We need a 1x4 ganged SFP+ cage: the housing on a switch maker's board that takes four modules side by side through the front panel. Switch and server customers want a second source, about 200,000 a year. It has to guide each module to its connector, latch it, shield it at 10 Gb/s and earth it. Technicians swap modules live from the front, without tools, say 100 times a port. The cage goes on after the board is soldered, and nobody will heat that board again. A damaged cage must come off without scrapping the board.

Fits, in mm. Ports are 14.0 x 8.95 x 48.8 deep at 14.25 pitch, for modules of 13.55 x 8.55 with a latch post of 2.65 x 2.6 x 0.65. Connectors (11.2 x 9.2 x 5.4) start 38.4 behind the mouth. The board starts 9 behind the mouth, is at least 1.5 thick, and can have 1.05 plated holes in rows 14.25 apart. The panel is up to 1.2 thick, with its inner face 2.9 ±0.3 behind the mouth and a 58.2 x 10.4 cut-out centred 4.98 above the board. That gap must be closed electrically all round, without pushing the panel harder than 150 N. Behind the panel you have 70 across, and from 3 below the board's top to 14 above. Keep it under 25 g. A latched module must hold 90 N of pull and release with 10 N or less at the latch, wherever it sits in its play. Modules give off 1.5 W each into the host's air at about 1.5 m/s; air holes 3 at most. It lives at -40 to 85 °C.

Factory cost should stay under $2.50. We have stamping presses, a toolroom, laser cutting, machining, welding and an assembly line. Plating, die casting, springs, and plastic and rubber moulding we buy locally.

---

**What the fits leave open**

Heights are from the board's top, lengths from the port mouth.

- The pitch less the port width is 14.25 - 14.0 = 0.25 mm. That is all the metal there can be between two ports.
- The cut-out leaves about 0.475 mm round a nose of 57.25 x 9.45 mm.
- The module has 0.45 mm of play sideways and 0.4 mm in height. Its post tip can therefore stand anywhere from -0.15 to 0.25 mm.
- The load cases are 90 N on one latch, the panel's thrust on whatever closes the gap, and 200 latch strokes a port, since each of 100 swaps presses the tongue once going out and once going in.

**Four ports in 0.25 mm webs**

| Question | Choice | What loses, and why |
|---|---|---|
| Box | Folded shell, separate floor, three single-sheet dividers | Four single cages put two walls into 0.25 mm. A die casting would need 0.25 mm webs 48.8 mm long. |
| Fixing | Press-fit pins | Solder heats the board again. Screws fit only outside the box and give the dividers no direct path to the board's earth. |
| Panel gap | Conductive rubber ring | Spring fingers must absorb all sideways misplacement in 0.475 mm, and need strips on four sides. |
| Latch | Tongue cut from the floor | A separate spring adds four pieces and a joint in the 90 N path. |

The floor is separate so that the dividers can stand in an open shell. Folded from a side wall, it would have to close over the dividers' pins during assembly.

Sheet of 0.25 mm serves shell, floor and dividers. Shell and floor have about 5,900 mm² of sheet: 5,900 × 0.25 × 0.0087 = 13 g. Doubling their thickness would take the 18 g cage to 31 g.

**A latch that bends without setting**

The tongue is 5.0 mm wide and rises 8° toward the mouth, to a rolled lip that the module's post rides over. Its triangular hole is 3.45 mm wide and 3.3 mm long before the R0.25 corners. The straight front edge, 2.3 mm behind the mouth, holds the post.

That edge stands at 1.07 mm. The panel's cut-out stops it at about 0.05 mm, a stroke of 1.02 mm. For a plain strip, stress = 1.5 × E × t × stroke / length², with E = 130 GPa:

- Rooted where the ramp starts, the bending length is 4.2 mm and the stress about 2,800 MPa. That fails.
- With slits run back to 10.3 mm, the length is 8.0 mm and the stress 780 MPa.
- Widening the root to 8 mm, where the tongue bends like a strip about 6.2 mm wide, gives 780 × 6.2/8 = 600 MPa and about 6 N.

Hard-rolled nickel silver yields at 600 MPa, so a rigid root would have no margin. The floor behind the root also bends. I estimate 410 MPa for an even longer stroke without a panel, still to be tested.

Under 90 N, the two webs beside the hole are 0.94 x 0.25 mm each: 90/0.47 = 190 MPa. The pull also acts up to 0.57 mm above the floor's sheet. If the tongue kept its shape, that would give 90 × 0.57/0.052 = 990 MPa at the shallow bend. The pull straightens the bend and removes much of that lever, and I estimate 400 MPa at the skin. Straightening also tries to lower the edge off the post, and friction must stop it.

**Closing the panel gap**

The rubber ring is 3.0 mm thick, with its free face 2.3 mm behind the mouth. The panel at 2.6 to 3.2 mm squeezes it by 10 to 30%. Taken over the ring's whole face, 30 Shore A gives about 1.1 MPa × 0.3 × 310 mm² = 100 N. By the same sum, rubber of 50 Shore A, at about 2.5 MPa, gives 230 N, over the 150 N limit.

The ring needs a flat back 5.3 mm behind the mouth, where no edge of the shell can be folded out. A separate stainless plate does this. Twelve claws hold the ring on it. Ten lances in roof and walls, and five feet on walls and dividers, back it. If the lances took everything, each, 2.3 mm wide, would see 10 N × 1.04 mm / 0.024 mm³ = 430 MPa.

Plate and ring dip under each latch to give the pressed tongue room.

**Pins, earth and air**

There are 28 needle-eye pins, 2.05 mm long and 1.26 mm over the belly, for 1.05 mm holes. Their legs close round a 0.55 mm eye. Between them stand 44 short shielding pins. Shoulders seat on the board and leave 0.25 mm under the floor, exactly the thickness of the dividers' folded locks.

The floor ends at about 30 mm, clear of the connectors. Three spring fingers a port earth its rear edge on the board. The roof has 47 vents of 1.1 mm.

**Five kinds of piece, two strip gauges**

| Piece | Count | Material | Process | What it asks |
|---|---|---|---|---|
| Shell | 1 | Nickel silver, 0.25 | Progressive die | R0.3 bends, relieved corners |
| Floor | 1 | Nickel silver, 0.25 | Progressive die | Slits of 0.4 or more; pin openings through the flap bends |
| Divider | 3 | Nickel silver, 0.25 | Blanked flat, tabs folded in assembly | Tapered tabs that find their slots |
| Retention plate | 1 | Stainless steel 304, 0.45 | Progressive die, passivated | R0.45 claw bends with reliefs |
| Gasket | 1 | Silicone with conductive nickel-graphite filler | Transfer moulding | Parting behind the sealing crest |

Nickel silver is a spring material that needs no plating, which the cost aim favours. Carbon steel would need plating after blanking to protect its cut edges. At 200,000 cages a year, progressive dies beat laser cutting and separate folding. We buy strip and moulded gaskets; the host maker supplies the connectors.

**Assembly, roof down**

1. Lay the shell on its roof and stand the dividers in it, tabs through the roof.
2. Lower the floor over the pins until its four windows snap over the wall catches.
3. Support the ports on mandrels; fold twelve roof tabs and twelve floor locks.
4. Slide the plate over the nose until it snaps behind two catches.
5. Stretch the gasket over the nose and seat it in the claws.
6. Gauge the ports, work the latches and inspect the pins.

**Check against the brief**

| Target | Verdict |
|---|---|
| Ports 14.0 x 8.95 x 48.8, pitch 14.25 | Met: 14.25 - 0.25 = 14.0 wide, 9.45 - 0.5 = 8.95 high, 48.8 to the rear wall |
| Connector bay open by 38.4 mm | Met: open from about 30.3 |
| Holes in rows 14.25 apart | Met by side walls and dividers. Open at the rear wall, whose 8 needle-eye and 8 short pins stand between those rows: the host maker must grant these holes, or the pins must go |
| 70 mm across; 3 below to 14 above the board | Met: 62.7 across, 2.43 below, 12.38 above |
| Under 25 g | Met: 18 g |
| Air holes 3 mm at most | Met: the vents are 1.1 mm, and the openings left by the ten stop lances 2.33 x 1.8 mm, or 2.9 corner to corner. Lances 3.0 mm wide would see only 335 MPa, but leave 3.03 x 1.8 mm, just over |
| Panel gap closed all round | Missed under the latches, where four small passages stay open between ring and nose; elsewhere closed with the panel at 2.6 to 3.2 mm, corners included. The ring needs a soft lip across each dip, at the ring's back, where the latch hole is narrowest and the post has ended; it must touch the tongue and fold under it. Its wear, its room under the pressed tongue and its share of the 10 N at the latch must be tested |
| Panel thrust 150 N at most | About 100 N; to be tested |
| 90 N pull | Not shown: 990 MPa if the tongue keeps its shape is over the yield, and my 400 MPa is an estimate. How far the bend straightens, and the stress left in it, must be worked out before release, then tested; bend skin and friction on the post decide |
| Release at 10 N or less, anywhere in the play | About 6 N at most, but not by tongue travel alone: a centred module is only just freed, and with the module on the floor, the tongue must lift it about 0.2 mm, and slightly more with a 1.2 mm panel at 2.6 mm, which catches the start of the lip. The 6 N that lower the tongue also push the module up, and one of 25 g weighs 0.025 × 9.8 = 0.25 N; to be tested with a heavy cable hanging from it |
| 100 swaps | To be tested at the tongue's root |
| Shielding at 10 Gb/s | To be tested |
| Earthing each module | Resistance from module to board's earth to be measured |
| 1.5 W a module | Module temperature to be tested |
| -40 to 85 °C | Materials suit it; gasket set to be tested |
| Fitting and removal without heat | Pressed in, pushed out from below and scrapped; forces to be tested |
| $2.50 | Not costed; served by one unplated strip for shell, floor and dividers, snaps and folded tabs instead of welds, and latches cut from the floor |

A host that wants the full latch stroke can notch its cut-out 5.6 x 0.35 mm under each latch. The ring still surrounds the notch. This frees even a module on the floor, at about 6 × 1.22/1.02 = 7 N. Over a plain cut-out, the tongue's 0.25 mm sheet stops above that module's post tip, so the module has to rise. The price of the latch room is a passage 5.6 mm wide and about 0.8 mm high under each tongue. That passage, the latch slits and the openings behind the lances are the places to probe for leakage.

The model that follows still has a ring without lips. Please hold its release until they and the latch's stress under 90 N are worked out and tested, and the rear wall's holes are granted or its pins removed.

design.py (build123d, millimetres) builds the pieces and their assembly, and ends with product, the parts list, where each made piece names the folder of its shop programs. Its other words: bodies: what moves as one, the first standing still; joins: how the copies of a body hold; order: each copy with the way it comes from, and how far; show: about six seconds of the product at work; stands: false if it is held, hung or bolted down; mounted: what a wall, door or bench holds; set: formed after fitting; part_of: the larger machine; limbs: a latch, tab or flap that bends as part of its piece; yearly: how many are made in a year; spec: the ratings, loads, sizes and flows of such a product.

FILE: design.py
"""1x4 ganged SFP+ cage, press-fit, with elastomer gasket. In shell, floor and divider the mouth is y = 0 and the top of the host's board is z = 0."""
from math import cos, radians, sin, tan

from build123d import *


# Sheet and ports
T, BEND_R, SPRING_R = 0.25, 0.3, 1.0  # sheet of shell, floor and dividers; inside radius of walls, and of the springs' shallow bends
CORNER_R, PLAY, SHEAR_GAP, SLIT_W, RELIEF_L = 0.15, 0.05, 0.025, 0.5, 0.3
PORTS, PITCH = 4, 14.25  # SFF-8433
PORT_H, PORT_L = 8.95, 48.8  # SFF-8432 SFP cage, PITCH - T = 14 wide
STANDOFF = 0.25
FLOOR_Z = STANDOFF + T
ROOF_Z = FLOOR_Z + PORT_H
HALF = (PORTS * PITCH + T) / 2
PORT_X = [(k - (PORTS - 1) / 2) * PITCH for k in range(PORTS)]
DIVIDER_X = [x + PITCH / 2 for x in PORT_X[:-1]]
LEFT, RIGHT = SIDES = (-1, 1)

# Needle-eye pins, 1.26 over the belly for plated holes of 1.05, with two short shielding pins between each two
PIN_L, PIN_W, PIN_NECK, PIN_TIP, SHOULDER_W = 2.05, 1.45, 0.8, 0.35, 1.8
NECK_L, BELLY_R, EYE_L, EYE_W, EYE_Z = 0.25, 0.9, 1.1, 0.55, -1.0
STUB_L, STUB_W = 0.9, 0.6
PIN_PITCH, PIN_FIELD = 10, (9, 47)  # the host's board begins at the front of this field
PIN_Y = {LEFT: 16.5, RIGHT: 11.5}  # the right wall's and the dividers' pins are staggered
REAR_PIN_X = 4.8  # each side of a port's middle, with the two short pins between

# Retention plate and gasket, for the SFF-8433 cut-out of 58.2 x 10.4 in a bezel 1.2 thick at most, which leaves the latches' lips outside;
# its inner face, 2.9 +-0.3 behind the mouth, squeezes the gasket 10 to 30%
NOSE_W, NOSE_H = 2 * HALF, PORT_H + 2 * T
NOSE_Z = STANDOFF + NOSE_H / 2
PLATE_Y, PLATE_W, PLATE_H, PLATE_R, PLATE_PLAY, PLATE_RELIEF_D = 5.3, 61.8, 13.9, 0.8, 0.075, 0.7
PLATE_T = 0.45  # annealed 304 needs this to span from foot to foot; hard strip would be thinner
DIP_W, DIP_H, GASKET_DIP_H, GASKET_DIP_R = 5.6, 0.7, 0.85, 0.5  # room in both lower rails for each pressed latch and the module's post
NOTCH_W = 2.8  # the plate's lower rail passes over the dividers' front locks
CLAWS, CLAW_W, CLAW_L, CLAW_R, CLAW_SLIT = 7, 3.2, 0.75, PLATE_T, 0.55
CLAW_X = [(k - (CLAWS - 1) / 2) * PITCH / 2 for k in range(CLAWS)]
LOW_CLAW_X = DIVIDER_X
GASKET_L, GASKET_R, FRONT_R, BACK_R, BORE_R = 3.0, 3.0, 1.0, 1.0, 0.9
TAPER_L, TAPER_H, TAPER_R = 6.5, 1.6, 10  # the gasket thins toward its corners; its ends lie flat on the plate
NOSE_GRIP, CLAW_GRIP = 0.2, 0.1  # the gasket is drawn free: the nose stretches it and the claws pinch it

# Shell
ROOF_HALF, ROOF_L, RELIEF = HALF - T - BEND_R, PORT_L - BEND_R, 0.6
WALL_TOP, WALL_EDGE, WALL_L = ROOF_Z - BEND_R, 0.7, ROOF_L
OUTER_HALF = HALF + PLAY - BEND_R  # where the bends begin that lap the side walls
WRAP_Z, WRAP_W, WRAP_L, WRAP_R = 4.0, 2.1, 1.6, 0.3  # the rear wall's corner tabs
VENT_D, VENT_X, VENT_Y, VENT_PITCH, VENT_ROWS = 1.1, 4.0, 11.9, 9.2, 4  # three staggered rows over each port
WALL_HOLE_D, WALL_HOLE_Y, WALL_HOLE_Z = 0.8, (16.9, 37.3), 7.3  # the right wall has the same holes, catches and flap
CATCH_W, CATCH_L, CATCH_RISE, CATCH_Z = 1.8, 1.4, 25, 3.3
PLATE_CATCH_W, PLATE_CATCH_RISE, PLATE_CATCH_Z = 1.0, 16, 2.6  # the retention plate snaps over it
STOP_Y, STOP_Z, STOP_W, STOP_L, STOP_RISE = PLATE_Y + PLATE_T, 6.8, 2.3, 1.6, 45  # the free tips of lances in roof and walls back the plate against the bezel
STOP_AT = STOP_Y + STOP_L * (cos(radians(STOP_RISE)) - 0.5) + T / 2 * sin(radians(STOP_RISE))
FOOT_W, FOOT_Z = 1.2, -1.0  # feet of walls and dividers pass the floor and back the plate below
FOOT_Y = STOP_Y + FOOT_W / 2

# Floor
FLOOR_L, MOUTH_R = 30.2, 0.7
PASS_PLAY, PASS_X, PASS_Z = 0.1, HALF - T - 0.45, 1.1  # openings for pins and feet, with room for a wall to spring in
FLAP_Y, FLAP_FOOT, FLAP_TOP, FLAP_R = STOP_Y + FOOT_W + PASS_PLAY, FLOOR_Z + BEND_R, 5.3, 0.25
SLITS, SLIT_Y, SLIT_PITCH, SLIT_Z = 5, 9.4, 4.2, 1.8
CATCH_Y = [SLIT_Y + (k + 0.5) * SLIT_PITCH for k in (0, 3)]
WINDOW_W, WINDOW_H = 2.2, 2.0
WINDOW_Z = CATCH_Z + CATCH_L / 2 - WINDOW_H / 2
TONGUE_W, TONGUE_Y, TONGUE_L, TONGUE_RISE = 5.0, 6.5, 4.8, 8
ROOT_Y, ROOT_W, FINE_SLIT_W = 10.3, 8.0, 0.4  # a tongue widens to its root, so that it bends evenly; its slits end within 5 of the plate
# The full stroke (3.4 N and 410 MPa, as the floor behind the root gives too) lowers the hole's edge to z = -0.25, 0.1 under the post of a module on the floor.
# A bezel's cut-out ends it at z = 0.05: there the tongue's 2.7 N lift the module by 0.2 of its 0.4 of play, and the post passes.
LATCH_TURN = 9.5
LIP_TURN, LIP_R, LIP_L, LIP_CORNER = 60, 0.4, 0.6, 0.45  # the lip's edge ends below the floor's face
LATCH_AT, LATCH_W, LATCH_L, LATCH_R = 4.05, 3.45, 3.3, 0.25  # hole for the SFF-8432 latch post of 2.65 x 2.6 x 0.65, its edge 2.3 behind the mouth
FINGERS, FINGER_W, FINGER_L, FINGER_DROP = 3, 1.5, 7.0, 3.7  # earth fingers, drawn free: the board's pad lifts them by 0.2
FINGER_X = [(k - (FINGERS - 1) / 2) * (FINGER_W + SLIT_W) for k in range(FINGERS)]

# Divider
TAB_Y, TAB_PITCH, TAB_W, TAB_TIP, TAB_L, TAB_R, TAB_CORNER = (11.4, 31.7), 2.5, 2.2, 1.6, 1.55, 0.2, 0.4
TAB_FOOT = ROOF_Z + T - TAB_R
TAB_SLOT_L, TAB_SLOT_W, SLOT_W = 4.9, 0.45, T + 2 * PLAY
LOCK_Y, LOCK_W, LOCK_TIP, LOCK_L = (1.4, 9.0, 16.5, 26.5), 1.4, 1.1, 0.9  # tabs folded under the floor hold it up against the divider
KEY_Y, KEY_L = 2.0, 1.2
REAR_KEY_TOP = 3.0  # stands in a notch of the rear wall

UP, CORNER = (Align.CENTER, Align.MIN), (Align.MIN, Align.MIN)

# Places on the sheet's middle plane; at an edge, x runs along the bend and y outward
ROOF, FLOOR = Pos(Z=ROOF_Z + T / 2), Pos(Z=FLOOR_Z - T / 2)
HANGING, STANDING = Pos(Y=WALL_TOP) * Rot(X=180), Pos(Y=-FLAP_FOOT)
WALL_EDGES = {side: Rot(Y=90 + 90 * side) * Rot(Z=90) * Pos(Y=ROOF_HALF) for side in SIDES}
FLAP_EDGES = {side: edge * Pos(Y=OUTER_HALF - ROOF_HALF) for side, edge in WALL_EDGES.items()}
WRAP_EDGES = [Pos(side * OUTER_HALF, WRAP_Z) * Rot(Z=-90 * side) for side in SIDES]
TONGUE_EDGES = [Pos(x, TONGUE_Y) * Rot(Z=180) for x in PORT_X]
FINGER_EDGES = [Pos(x, FLOOR_L - FINGER_L) for x in PORT_X]
TAB_EDGES = [Pos(y + side * TAB_PITCH / 2, TAB_FOOT) for y in TAB_Y for side in SIDES]
LOCK_EDGES = [Pos(y, STANDOFF + TAB_R) * Rot(Z=180) for y in LOCK_Y]
CLAW_EDGES = [Rot(Z=turn) * Pos(u, size / 2 - CLAW_R)
              for turn, row, size in ((0, CLAW_X, PLATE_H), (180, LOW_CLAW_X, PLATE_H), (90, [0], PLATE_W), (270, [0], PLATE_W)) for u in row]
ROOF_LANCES = [(Pos(x + side * PITCH / 4, STOP_AT) * Rot(Z=180), STOP_W, STOP_L, STOP_RISE) for x in PORT_X for side in SIDES]


def centred(width):
    return -width / 2, width / 2


def corners(shape, level):
    return shape.vertices().filter_by(lambda v: abs(v.Y - level) < 1e-4)


def flange(place, sketch, t=T):
    extrude(place * sketch, t / 2, dir=Plane(place).z_dir, both=True)


def fold(edge, span, angle, radius=BEND_R, t=T):
    """Adds a bend along an edge, toward its z if the angle is positive, and gives the place where the sheet goes on."""
    centre = Pos(Z=(radius + t / 2) * angle / abs(angle))
    axis = Axis((edge * centre).position, Plane(edge).x_dir * angle)
    revolve(edge * Pos(X=sum(span) / 2) * Face.make_rect(span[1] - span[0], t, Plane.XZ), axis, abs(angle))
    return edge * centre * Rot(X=angle) * centre.inverse()


def bent_tab(width, angle, radius, sketch, t=T):
    with BuildPart() as tab:
        flange(fold(Pos(), centred(width), angle, radius, t), sketch, t)
    return tab.part


def lance(place, width, length, rise):
    """Shears a tab on three sides and bends it up at its root, which lies toward -y."""
    setback = (BEND_R + T / 2) * tan(radians(rise / 2))
    extrude(place * Pos(Y=-setback / 2) * Face.make_rect(width + SHEAR_GAP, length + setback), T / 2, both=True, mode=Mode.SUBTRACT)
    tab = fold(place * Pos(Y=-length / 2 - setback), centred(width), rise)
    flange(tab * Pos(Y=(length - setback) / 2), Face.make_rect(width, length - setback))


def wall_lances(side):
    """Place, width, length and rise of a side wall's catches and of its stop; z points outward."""
    out = Rot(Y=90 - 90 * side)
    return [*[(Pos(y, CATCH_Z) * out, CATCH_W, CATCH_L, CATCH_RISE) for y in CATCH_Y],
            (Pos(PLATE_Y - 2 * PLAY - CATCH_L / 2, PLATE_CATCH_Z) * Rot(Z=-90) * out, PLATE_CATCH_W, CATCH_L, PLATE_CATCH_RISE),
            (Pos(STOP_AT, STOP_Z) * Rot(Z=90) * out, STOP_W, STOP_L, STOP_RISE)]


def pin_row(side):
    """The places of a wall's needle-eye pins, and of its short pins."""
    row = [(k % 3, PIN_Y[side] + k * PIN_PITCH / 3) for k in range(-2, 11)]
    row = [(short, y) for short, y in row if PIN_FIELD[0] < y < PIN_FIELD[1]]
    return [y for short, y in row if not short], [y for short, y in row if short]


def pin_passes(side):
    """Place and length of each opening that a row of pins needs in the floor."""
    return [(y, w + 2 * PASS_PLAY) for row, w in zip(pin_row(side), (SHOULDER_W, STUB_W)) for y in row if y < FLOOR_L]


def flap_spans(side):
    """The webs of a flap's bend, between the pins."""
    ends = sorted([FLAP_Y, FLOOR_L] + [y + u for y, w in pin_passes(side) for u in centred(w) if y + u < FLOOR_L])
    return list(zip(ends[::2], ends[1::2]))


def tab_sketch(width, length, radius, tip=None):
    with BuildSketch() as tab:
        Polygon((-width / 2, 0), (width / 2, 0), *[(x, length) for x in centred(tip or width)[::-1]])
        fillet(corners(tab, length), radius)
    return tab.sketch


def notch_sketch(width, depth, slit=SLIT_W, count=1):
    """The room for tongues that are rooted on the x axis, with a round relief beside each."""
    with BuildSketch() as notch:
        Rectangle(count * (width + slit) + slit, depth, align=UP)
        with GridLocations(width + slit, 0, count + 1, 1):
            SlotOverall(2 * RELIEF_L, slit, rotation=90)
    return notch.sketch


def pins_sketch(pins, stubs):
    """Pins under a wall's lower edge; their shoulders seat on the board."""
    half = [(SHOULDER_W, WALL_EDGE), (SHOULDER_W, 0), (PIN_NECK, 0), (PIN_NECK, -NECK_L), (PIN_W, EYE_Z), (PIN_TIP, -PIN_L)]
    with BuildSketch() as pin:
        Polygon(*[(-w / 2, z) for w, z in half], *[(w / 2, z) for w, z in half[::-1]])
        fillet(corners(pin, 0) + corners(pin, -NECK_L) + corners(pin, -PIN_L), CORNER_R)
        fillet(corners(pin, EYE_Z), BELLY_R)
        with Locations((0, EYE_Z)):
            SlotOverall(EYE_L, EYE_W, rotation=90, mode=Mode.SUBTRACT)
    stub = Pos(Y=WALL_EDGE) * Rot(Z=180) * tab_sketch(STUB_W, WALL_EDGE + STUB_L, T)
    return [Pos(X=u) * pin.sketch for u in pins] + [Pos(X=u) * stub for u in stubs]


def foot_sketch():
    return Pos(FOOT_Y, WALL_EDGE) * Rot(Z=180) * tab_sketch(FOOT_W, WALL_EDGE - FOOT_Z, CORNER_R)


def roof_sketch():
    vents = [(x, VENT_Y + k * VENT_PITCH) for x in PORT_X for k in range(VENT_ROWS)]
    with BuildSketch() as roof:
        Rectangle(2 * ROOF_HALF, ROOF_L, align=UP)
        chamfer(corners(roof, ROOF_L), RELIEF)
        with Locations(vents[:VENT_ROWS - 1] + vents[VENT_ROWS:]):  # the first port's middle row is one short
            Circle(VENT_D / 2, mode=Mode.SUBTRACT)
        with Locations([(x + side * VENT_X, y + VENT_PITCH / 2) for x, y in vents for side in SIDES]):
            Circle(VENT_D / 2, mode=Mode.SUBTRACT)
        with Locations([(x, y) for x in DIVIDER_X for y in TAB_Y]):
            RectangleRounded(TAB_SLOT_W, TAB_SLOT_L, CORNER_R, mode=Mode.SUBTRACT)
        with Locations([(x, KEY_Y) for x in DIVIDER_X]):
            SlotOverall(KEY_L + SLOT_W, SLOT_W, rotation=90, mode=Mode.SUBTRACT)
    return roof.sketch


def wall_sketch(side):
    with BuildSketch() as wall:
        Polygon((0, FLOOR_Z), (STOP_Y, FLOOR_Z), (STOP_Y, WALL_EDGE), (WALL_L, WALL_EDGE), (WALL_L, WALL_TOP - RELIEF), (ROOF_L - RELIEF, WALL_TOP), (0, WALL_TOP))
        add([foot_sketch(), *pins_sketch(*pin_row(side))])
        with Locations([(y, WALL_HOLE_Z) for y in WALL_HOLE_Y]):
            Circle(WALL_HOLE_D / 2, mode=Mode.SUBTRACT)
    return wall.sketch


def rear_sketch():
    half = [(OUTER_HALF, WALL_EDGE), (OUTER_HALF, WALL_TOP - RELIEF), (ROOF_HALF - RELIEF, WALL_TOP)]
    with BuildSketch() as rear:
        Polygon(*half, *[(-x, z) for x, z in half[::-1]])
        add(pins_sketch(*[[x + side * u for x in PORT_X for side in SIDES] for u in (REAR_PIN_X, REAR_PIN_X / 3)]))
        with Locations([(x, WALL_EDGE) for x in DIVIDER_X]):
            SlotOverall(2 * (REAR_KEY_TOP - WALL_EDGE) + SLOT_W, SLOT_W, rotation=90, mode=Mode.SUBTRACT)
    return rear.sketch


def side_wall(side):
    with BuildPart() as wall:
        place = fold(ROOF * WALL_EDGES[side], (0, ROOF_L - RELIEF), 90 * side) * HANGING
        flange(place, wall_sketch(side))
        for spot, *sizes in wall_lances(side):
            lance(place * spot, *sizes)
    return wall.part


def rear_wall():
    with BuildPart() as wall:
        place = fold(ROOF * Pos(Y=ROOF_L), centred(2 * (ROOF_HALF - RELIEF)), -90) * HANGING
        flange(place, rear_sketch())
        with Locations([place * edge for edge in WRAP_EDGES]):
            add(bent_tab(WRAP_W, 90, BEND_R, tab_sketch(WRAP_W, WRAP_L, WRAP_R)))
    return wall.part


def make_shell():
    with BuildPart() as shell:
        flange(ROOF, roof_sketch())
        for spot, *sizes in ROOF_LANCES:
            lance(ROOF * spot, *sizes)
        add([side_wall(LEFT), side_wall(RIGHT), rear_wall()])
    return shell.part


def floor_sketch():
    with BuildSketch() as floor:
        Rectangle(2 * HALF, STOP_Y - PASS_PLAY, align=UP)
        Rectangle(2 * PASS_X, FLOOR_L, align=UP)
        for side in SIDES:
            for start, end in flap_spans(side):
                with Locations((side * OUTER_HALF / 2, start)):
                    Rectangle(OUTER_HALF, end - start, align=UP)
        add([edge * notch_sketch(TONGUE_W, TONGUE_Y) for edge in TONGUE_EDGES], mode=Mode.SUBTRACT)
        for side in SIDES:
            start, end = Vector(side * (TONGUE_W + SLIT_W) / 2, TONGUE_Y), Vector(side * (ROOT_W + FINE_SLIT_W) / 2, ROOT_Y)
            with Locations([(x, 0) for x in PORT_X]):
                SlotCenterPoint((start + end) / 2, end, FINE_SLIT_W, mode=Mode.SUBTRACT)
        fillet(corners(floor, 0).sort_by(Axis.X)[1:-1], MOUTH_R)
        add([edge * notch_sketch(FINGER_W, FINGER_L, count=FINGERS) for edge in FINGER_EDGES], mode=Mode.SUBTRACT)
        for y, length in [*pin_passes(RIGHT), (FOOT_Y, FOOT_W + 2 * PASS_PLAY), *[(y, LOCK_W + 2 * PLAY) for y in LOCK_Y]]:
            with Locations([(x, y) for x in DIVIDER_X]):
                RectangleRounded(TAB_SLOT_W, length, CORNER_R, mode=Mode.SUBTRACT)
    return floor.sketch


def flap_sketch(side):
    with BuildSketch() as flap:
        with Locations((FLAP_Y, PASS_Z)):
            Rectangle(FLOOR_L - FLAP_Y, FLAP_TOP - PASS_Z, align=CORNER)
        for start, end in flap_spans(side):
            with Locations((start, FLAP_FOOT)):
                Rectangle(end - start, PASS_Z - FLAP_FOOT, align=CORNER)
        with Locations([(SLIT_Y + k * SLIT_PITCH, FLAP_TOP) for k in range(SLITS)]):
            SlotOverall(2 * (FLAP_TOP - SLIT_Z), SLIT_W, rotation=90, mode=Mode.SUBTRACT)
        fillet(corners(flap, FLAP_TOP), FLAP_R)
        with Locations([(y, WINDOW_Z) for y in CATCH_Y]):
            RectangleRounded(WINDOW_W, WINDOW_H, CORNER_R, mode=Mode.SUBTRACT)
    return flap.sketch


def tongue_sketch():
    with BuildSketch() as latch:
        Polygon((0, LATCH_AT - LATCH_L), (LATCH_W / 2, LATCH_AT), (-LATCH_W / 2, LATCH_AT))
        fillet(latch.vertices(), LATCH_R)
    with BuildSketch() as tongue:
        Rectangle(TONGUE_W, TONGUE_L, align=UP)
        add(latch.sketch, mode=Mode.SUBTRACT)
    return tongue.sketch


def make_floor():
    with BuildPart() as tongue:
        ramp = fold(Pos(), centred(TONGUE_W), TONGUE_RISE, SPRING_R)
        flange(ramp, tongue_sketch())
        flange(fold(ramp * Pos(Y=TONGUE_L), centred(TONGUE_W), -LIP_TURN, LIP_R), tab_sketch(TONGUE_W, LIP_L, LIP_CORNER))
    with BuildPart() as flaps:
        for side, edge in FLAP_EDGES.items():
            for span in flap_spans(side):
                flap = fold(FLOOR * edge, span, -90 * side)
            flange(flap * STANDING, flap_sketch(side))
    with BuildPart() as floor:
        flange(FLOOR, floor_sketch())
        add(flaps.part)
        with Locations([FLOOR * edge for edge in TONGUE_EDGES]):
            add(tongue.part)
        with Locations([FLOOR * edge * Pos(X=x) for edge in FINGER_EDGES for x in FINGER_X]):
            add(bent_tab(FINGER_W, -FINGER_DROP, SPRING_R, tab_sketch(FINGER_W, FINGER_L, FLAP_R)))
    return floor.part


def divider_tabs():
    """Edges, width and outline of the tabs on the roof, and of the locks under the floor."""
    return [(TAB_EDGES, TAB_W, tab_sketch(TAB_W, TAB_L, TAB_CORNER, TAB_TIP)), (LOCK_EDGES, LOCK_W, tab_sketch(LOCK_W, LOCK_L, TAB_CORNER, LOCK_TIP))]


def divider_sketch():
    rear = PORT_L - 2 * PLAY
    with BuildSketch() as divider:
        Polygon((0, FLOOR_Z), (PORT_L + T, FLOOR_Z), (PORT_L + T, REAR_KEY_TOP), (rear, REAR_KEY_TOP), (rear, WALL_TOP), (ROOF_L, ROOF_Z), (0, ROOF_Z))
        add([foot_sketch(), *pins_sketch(*pin_row(RIGHT)), Pos(KEY_Y, ROOF_Z) * tab_sketch(KEY_L, T, CORNER_R)])
        for edges, width, _ in divider_tabs():
            with Locations([edge * Pos(Y=TAB_R - T) for edge in edges]):
                Rectangle(width, T - TAB_R, align=UP)
    return divider.sketch


def make_divider():
    with BuildPart() as divider:
        flange(Plane.YZ.location, divider_sketch())
        for edges, width, tab in divider_tabs():
            with Locations([Plane.YZ * edge for edge in edges]):
                add(bent_tab(width, -90, TAB_R, tab))
    return divider.part


def plate_sketch():
    with BuildSketch() as plate:
        RectangleRounded(PLATE_W, PLATE_H, PLATE_R)
        add([edge * notch_sketch(CLAW_W, CLAW_R, CLAW_SLIT) for edge in CLAW_EDGES], mode=Mode.SUBTRACT)
        window = Rectangle(NOSE_W + 2 * PLATE_PLAY, NOSE_H + 2 * PLATE_PLAY, mode=Mode.SUBTRACT)
        with Locations(window.vertices()):
            Circle(PLATE_RELIEF_D / 2, mode=Mode.SUBTRACT)
        for row, width, depth in ((PORT_X, DIP_W, DIP_H), (DIVIDER_X, NOTCH_W, T)):
            with Locations([(x, -NOSE_H / 2 - PLATE_PLAY) for x in row]):
                RectangleRounded(width, 2 * depth, CORNER_R, mode=Mode.SUBTRACT)
    return plate.sketch

def make_retention_plate():
    with BuildPart() as plate:
        flange(Plane.XZ.location, plate_sketch(), PLATE_T)
        with Locations([Plane.XZ * edge for edge in CLAW_EDGES]):
            add(bent_tab(CLAW_W, 90, CLAW_R, tab_sketch(CLAW_W, CLAW_L, FLAP_R), PLATE_T))
    return plate.part

def make_gasket():
    x, z = PLATE_W / 2 + CLAW_GRIP, PLATE_H / 2 + CLAW_GRIP
    with BuildPart() as body:
        with BuildSketch(Plane.XZ):
            with BuildLine():
                FilletPolyline((0, z), (x - TAPER_L, z), (x, z - TAPER_H), (x, 0), radius=(TAPER_R, GASKET_R))
                mirror(about=Plane.XZ)
                mirror(about=Plane.YZ)
            make_face()
        extrude(amount=GASKET_L)
        fillet(body.edges().group_by(Axis.Y)[0], FRONT_R)
        fillet(body.edges().group_by(Axis.Y)[-1], BACK_R)
    with BuildPart() as gasket:
        with BuildSketch(Plane.XZ):
            Rectangle(2 * PLATE_W, 2 * PLATE_H)
            RectangleRounded(NOSE_W - 2 * NOSE_GRIP, NOSE_H - 2 * NOSE_GRIP, BEND_R, mode=Mode.SUBTRACT)
        extrude(amount=GASKET_L)
        fillet(gasket.faces().sort_by(Axis.Y)[0].inner_wires()[0].edges(), BORE_R)
        add(body.part, mode=Mode.INTERSECT)
        with BuildSketch(Plane.XZ):
            with Locations([(x, -NOSE_H / 2) for x in PORT_X]):
                RectangleRounded(DIP_W, 2 * GASKET_DIP_H, GASKET_DIP_R)
        extrude(amount=GASKET_L, mode=Mode.SUBTRACT)
    return gasket.part


BOARD_Z = PLATE_H / 2 + PLATE_T - NOSE_Z

if __name__ == "__main__":
    divider = make_divider()
    assembly = Compound(children=[
        Location((0, 0, BOARD_Z)) * make_shell(),  # Shell-1
        Location((0, 0, BOARD_Z)) * make_floor(),  # Floor-1
        *[Location((x, 0, BOARD_Z)) * divider for x in DIVIDER_X],  # Divider
        Location((0, PLATE_Y + PLATE_T / 2, BOARD_Z + NOSE_Z)) * make_retention_plate(),  # Retention plate-1
        Location((0, PLATE_Y, BOARD_Z + NOSE_Z)) * make_gasket(),  # Gasket-1
    ])

DIVIDERS = [f"Divider-{k}" for k in range(1, PORTS)]
LATCHES = [f"latch {k + 1}" for k in range(PORTS)]

product = {
    "name": "1x4 ganged SFP+ cage",
    "yearly": 200000,
    "part_of": "network switch",
    "stands": False,
    "mounted": ["Shell-1", *DIVIDERS],  # by their pins, in the host's board
    "pieces": {
        "Shell": {"folder": "shell", "material": "nickel silver", "finish": "nickel silver"},
        "Floor": {"folder": "floor", "material": "nickel silver", "finish": "nickel silver"},
        "Divider": {"folder": "divider", "material": "nickel silver", "finish": "nickel silver", "set": True},
        "Retention plate": {"folder": "retention_plate", "material": "stainless steel 304", "finish": "stainless steel"},
        "Gasket": {"folder": "gasket", "material": "silicone", "finish": "dark grey rubber"},
    },
    "bodies": {"cage": ["Shell-1"]},
    "joins": [
        *[[name, cover, "stake"] for name in DIVIDERS for cover in ("Shell-1", "Floor-1")],  # tabs are folded onto the roof and under the floor, not upset
        ["Floor-1", "Shell-1", "snap"],
        ["Retention plate-1", "Shell-1", "snap"],
        ["Gasket-1", "Retention plate-1", "press"],  # pinched by the claws; it also grips the nose, which is shell and floor
    ],
    "limbs": [{"name": name, "of": "Floor-1",  # a tongue bends along its length, and its widening edges with it; here its middle turns about the root
               "box": [[x - (TONGUE_W + SLIT_W) / 2, 0, 0], [x + (TONGUE_W + SLIT_W) / 2, ROOT_Y, 2]],
               "at": [x, ROOT_Y, BOARD_Z + FLOOR_Z - T / 2], "axis": [1, 0, 0], "range": [0, LATCH_TURN]} for name, x in zip(LATCHES, PORT_X)],
    "order": [
        {"put": ["Shell-1"]},
        {"put": DIVIDERS, "from": [0, 0, -1], "travel": 15},
        {"put": ["Floor-1"], "from": [0, 0, -1], "travel": 10},
        {"put": ["Retention plate-1"], "from": [0, -1, 0], "travel": 8},
        {"put": ["Gasket-1"], "from": [0, -1, 0], "travel": 8},
    ],
    "show": [{"move": {name: turn}, "seconds": 0.75} for name in LATCHES for turn in (LATCH_TURN, 0)],
    "spec": {
        "mates": [["Shell-1", "SFP cage"]],
        "size": [PLATE_W + 2 * PLATE_T, PORT_L + T, PLATE_H + 2 * PLATE_T],
        "grams": 18,
        "loads": [{"on": "Floor-1", "newtons": 90, "way": [0, -1, 0], "at": [PORT_X[1], TONGUE_Y - LATCH_AT, BOARD_Z + FLOOR_Z + 0.5]},  # a latched module is pulled
                  {"on": "Gasket-1", "newtons": 100, "way": [0, 1, 0]}],  # the bezel squeezes the gasket by 30%, evenly all round
    },
}
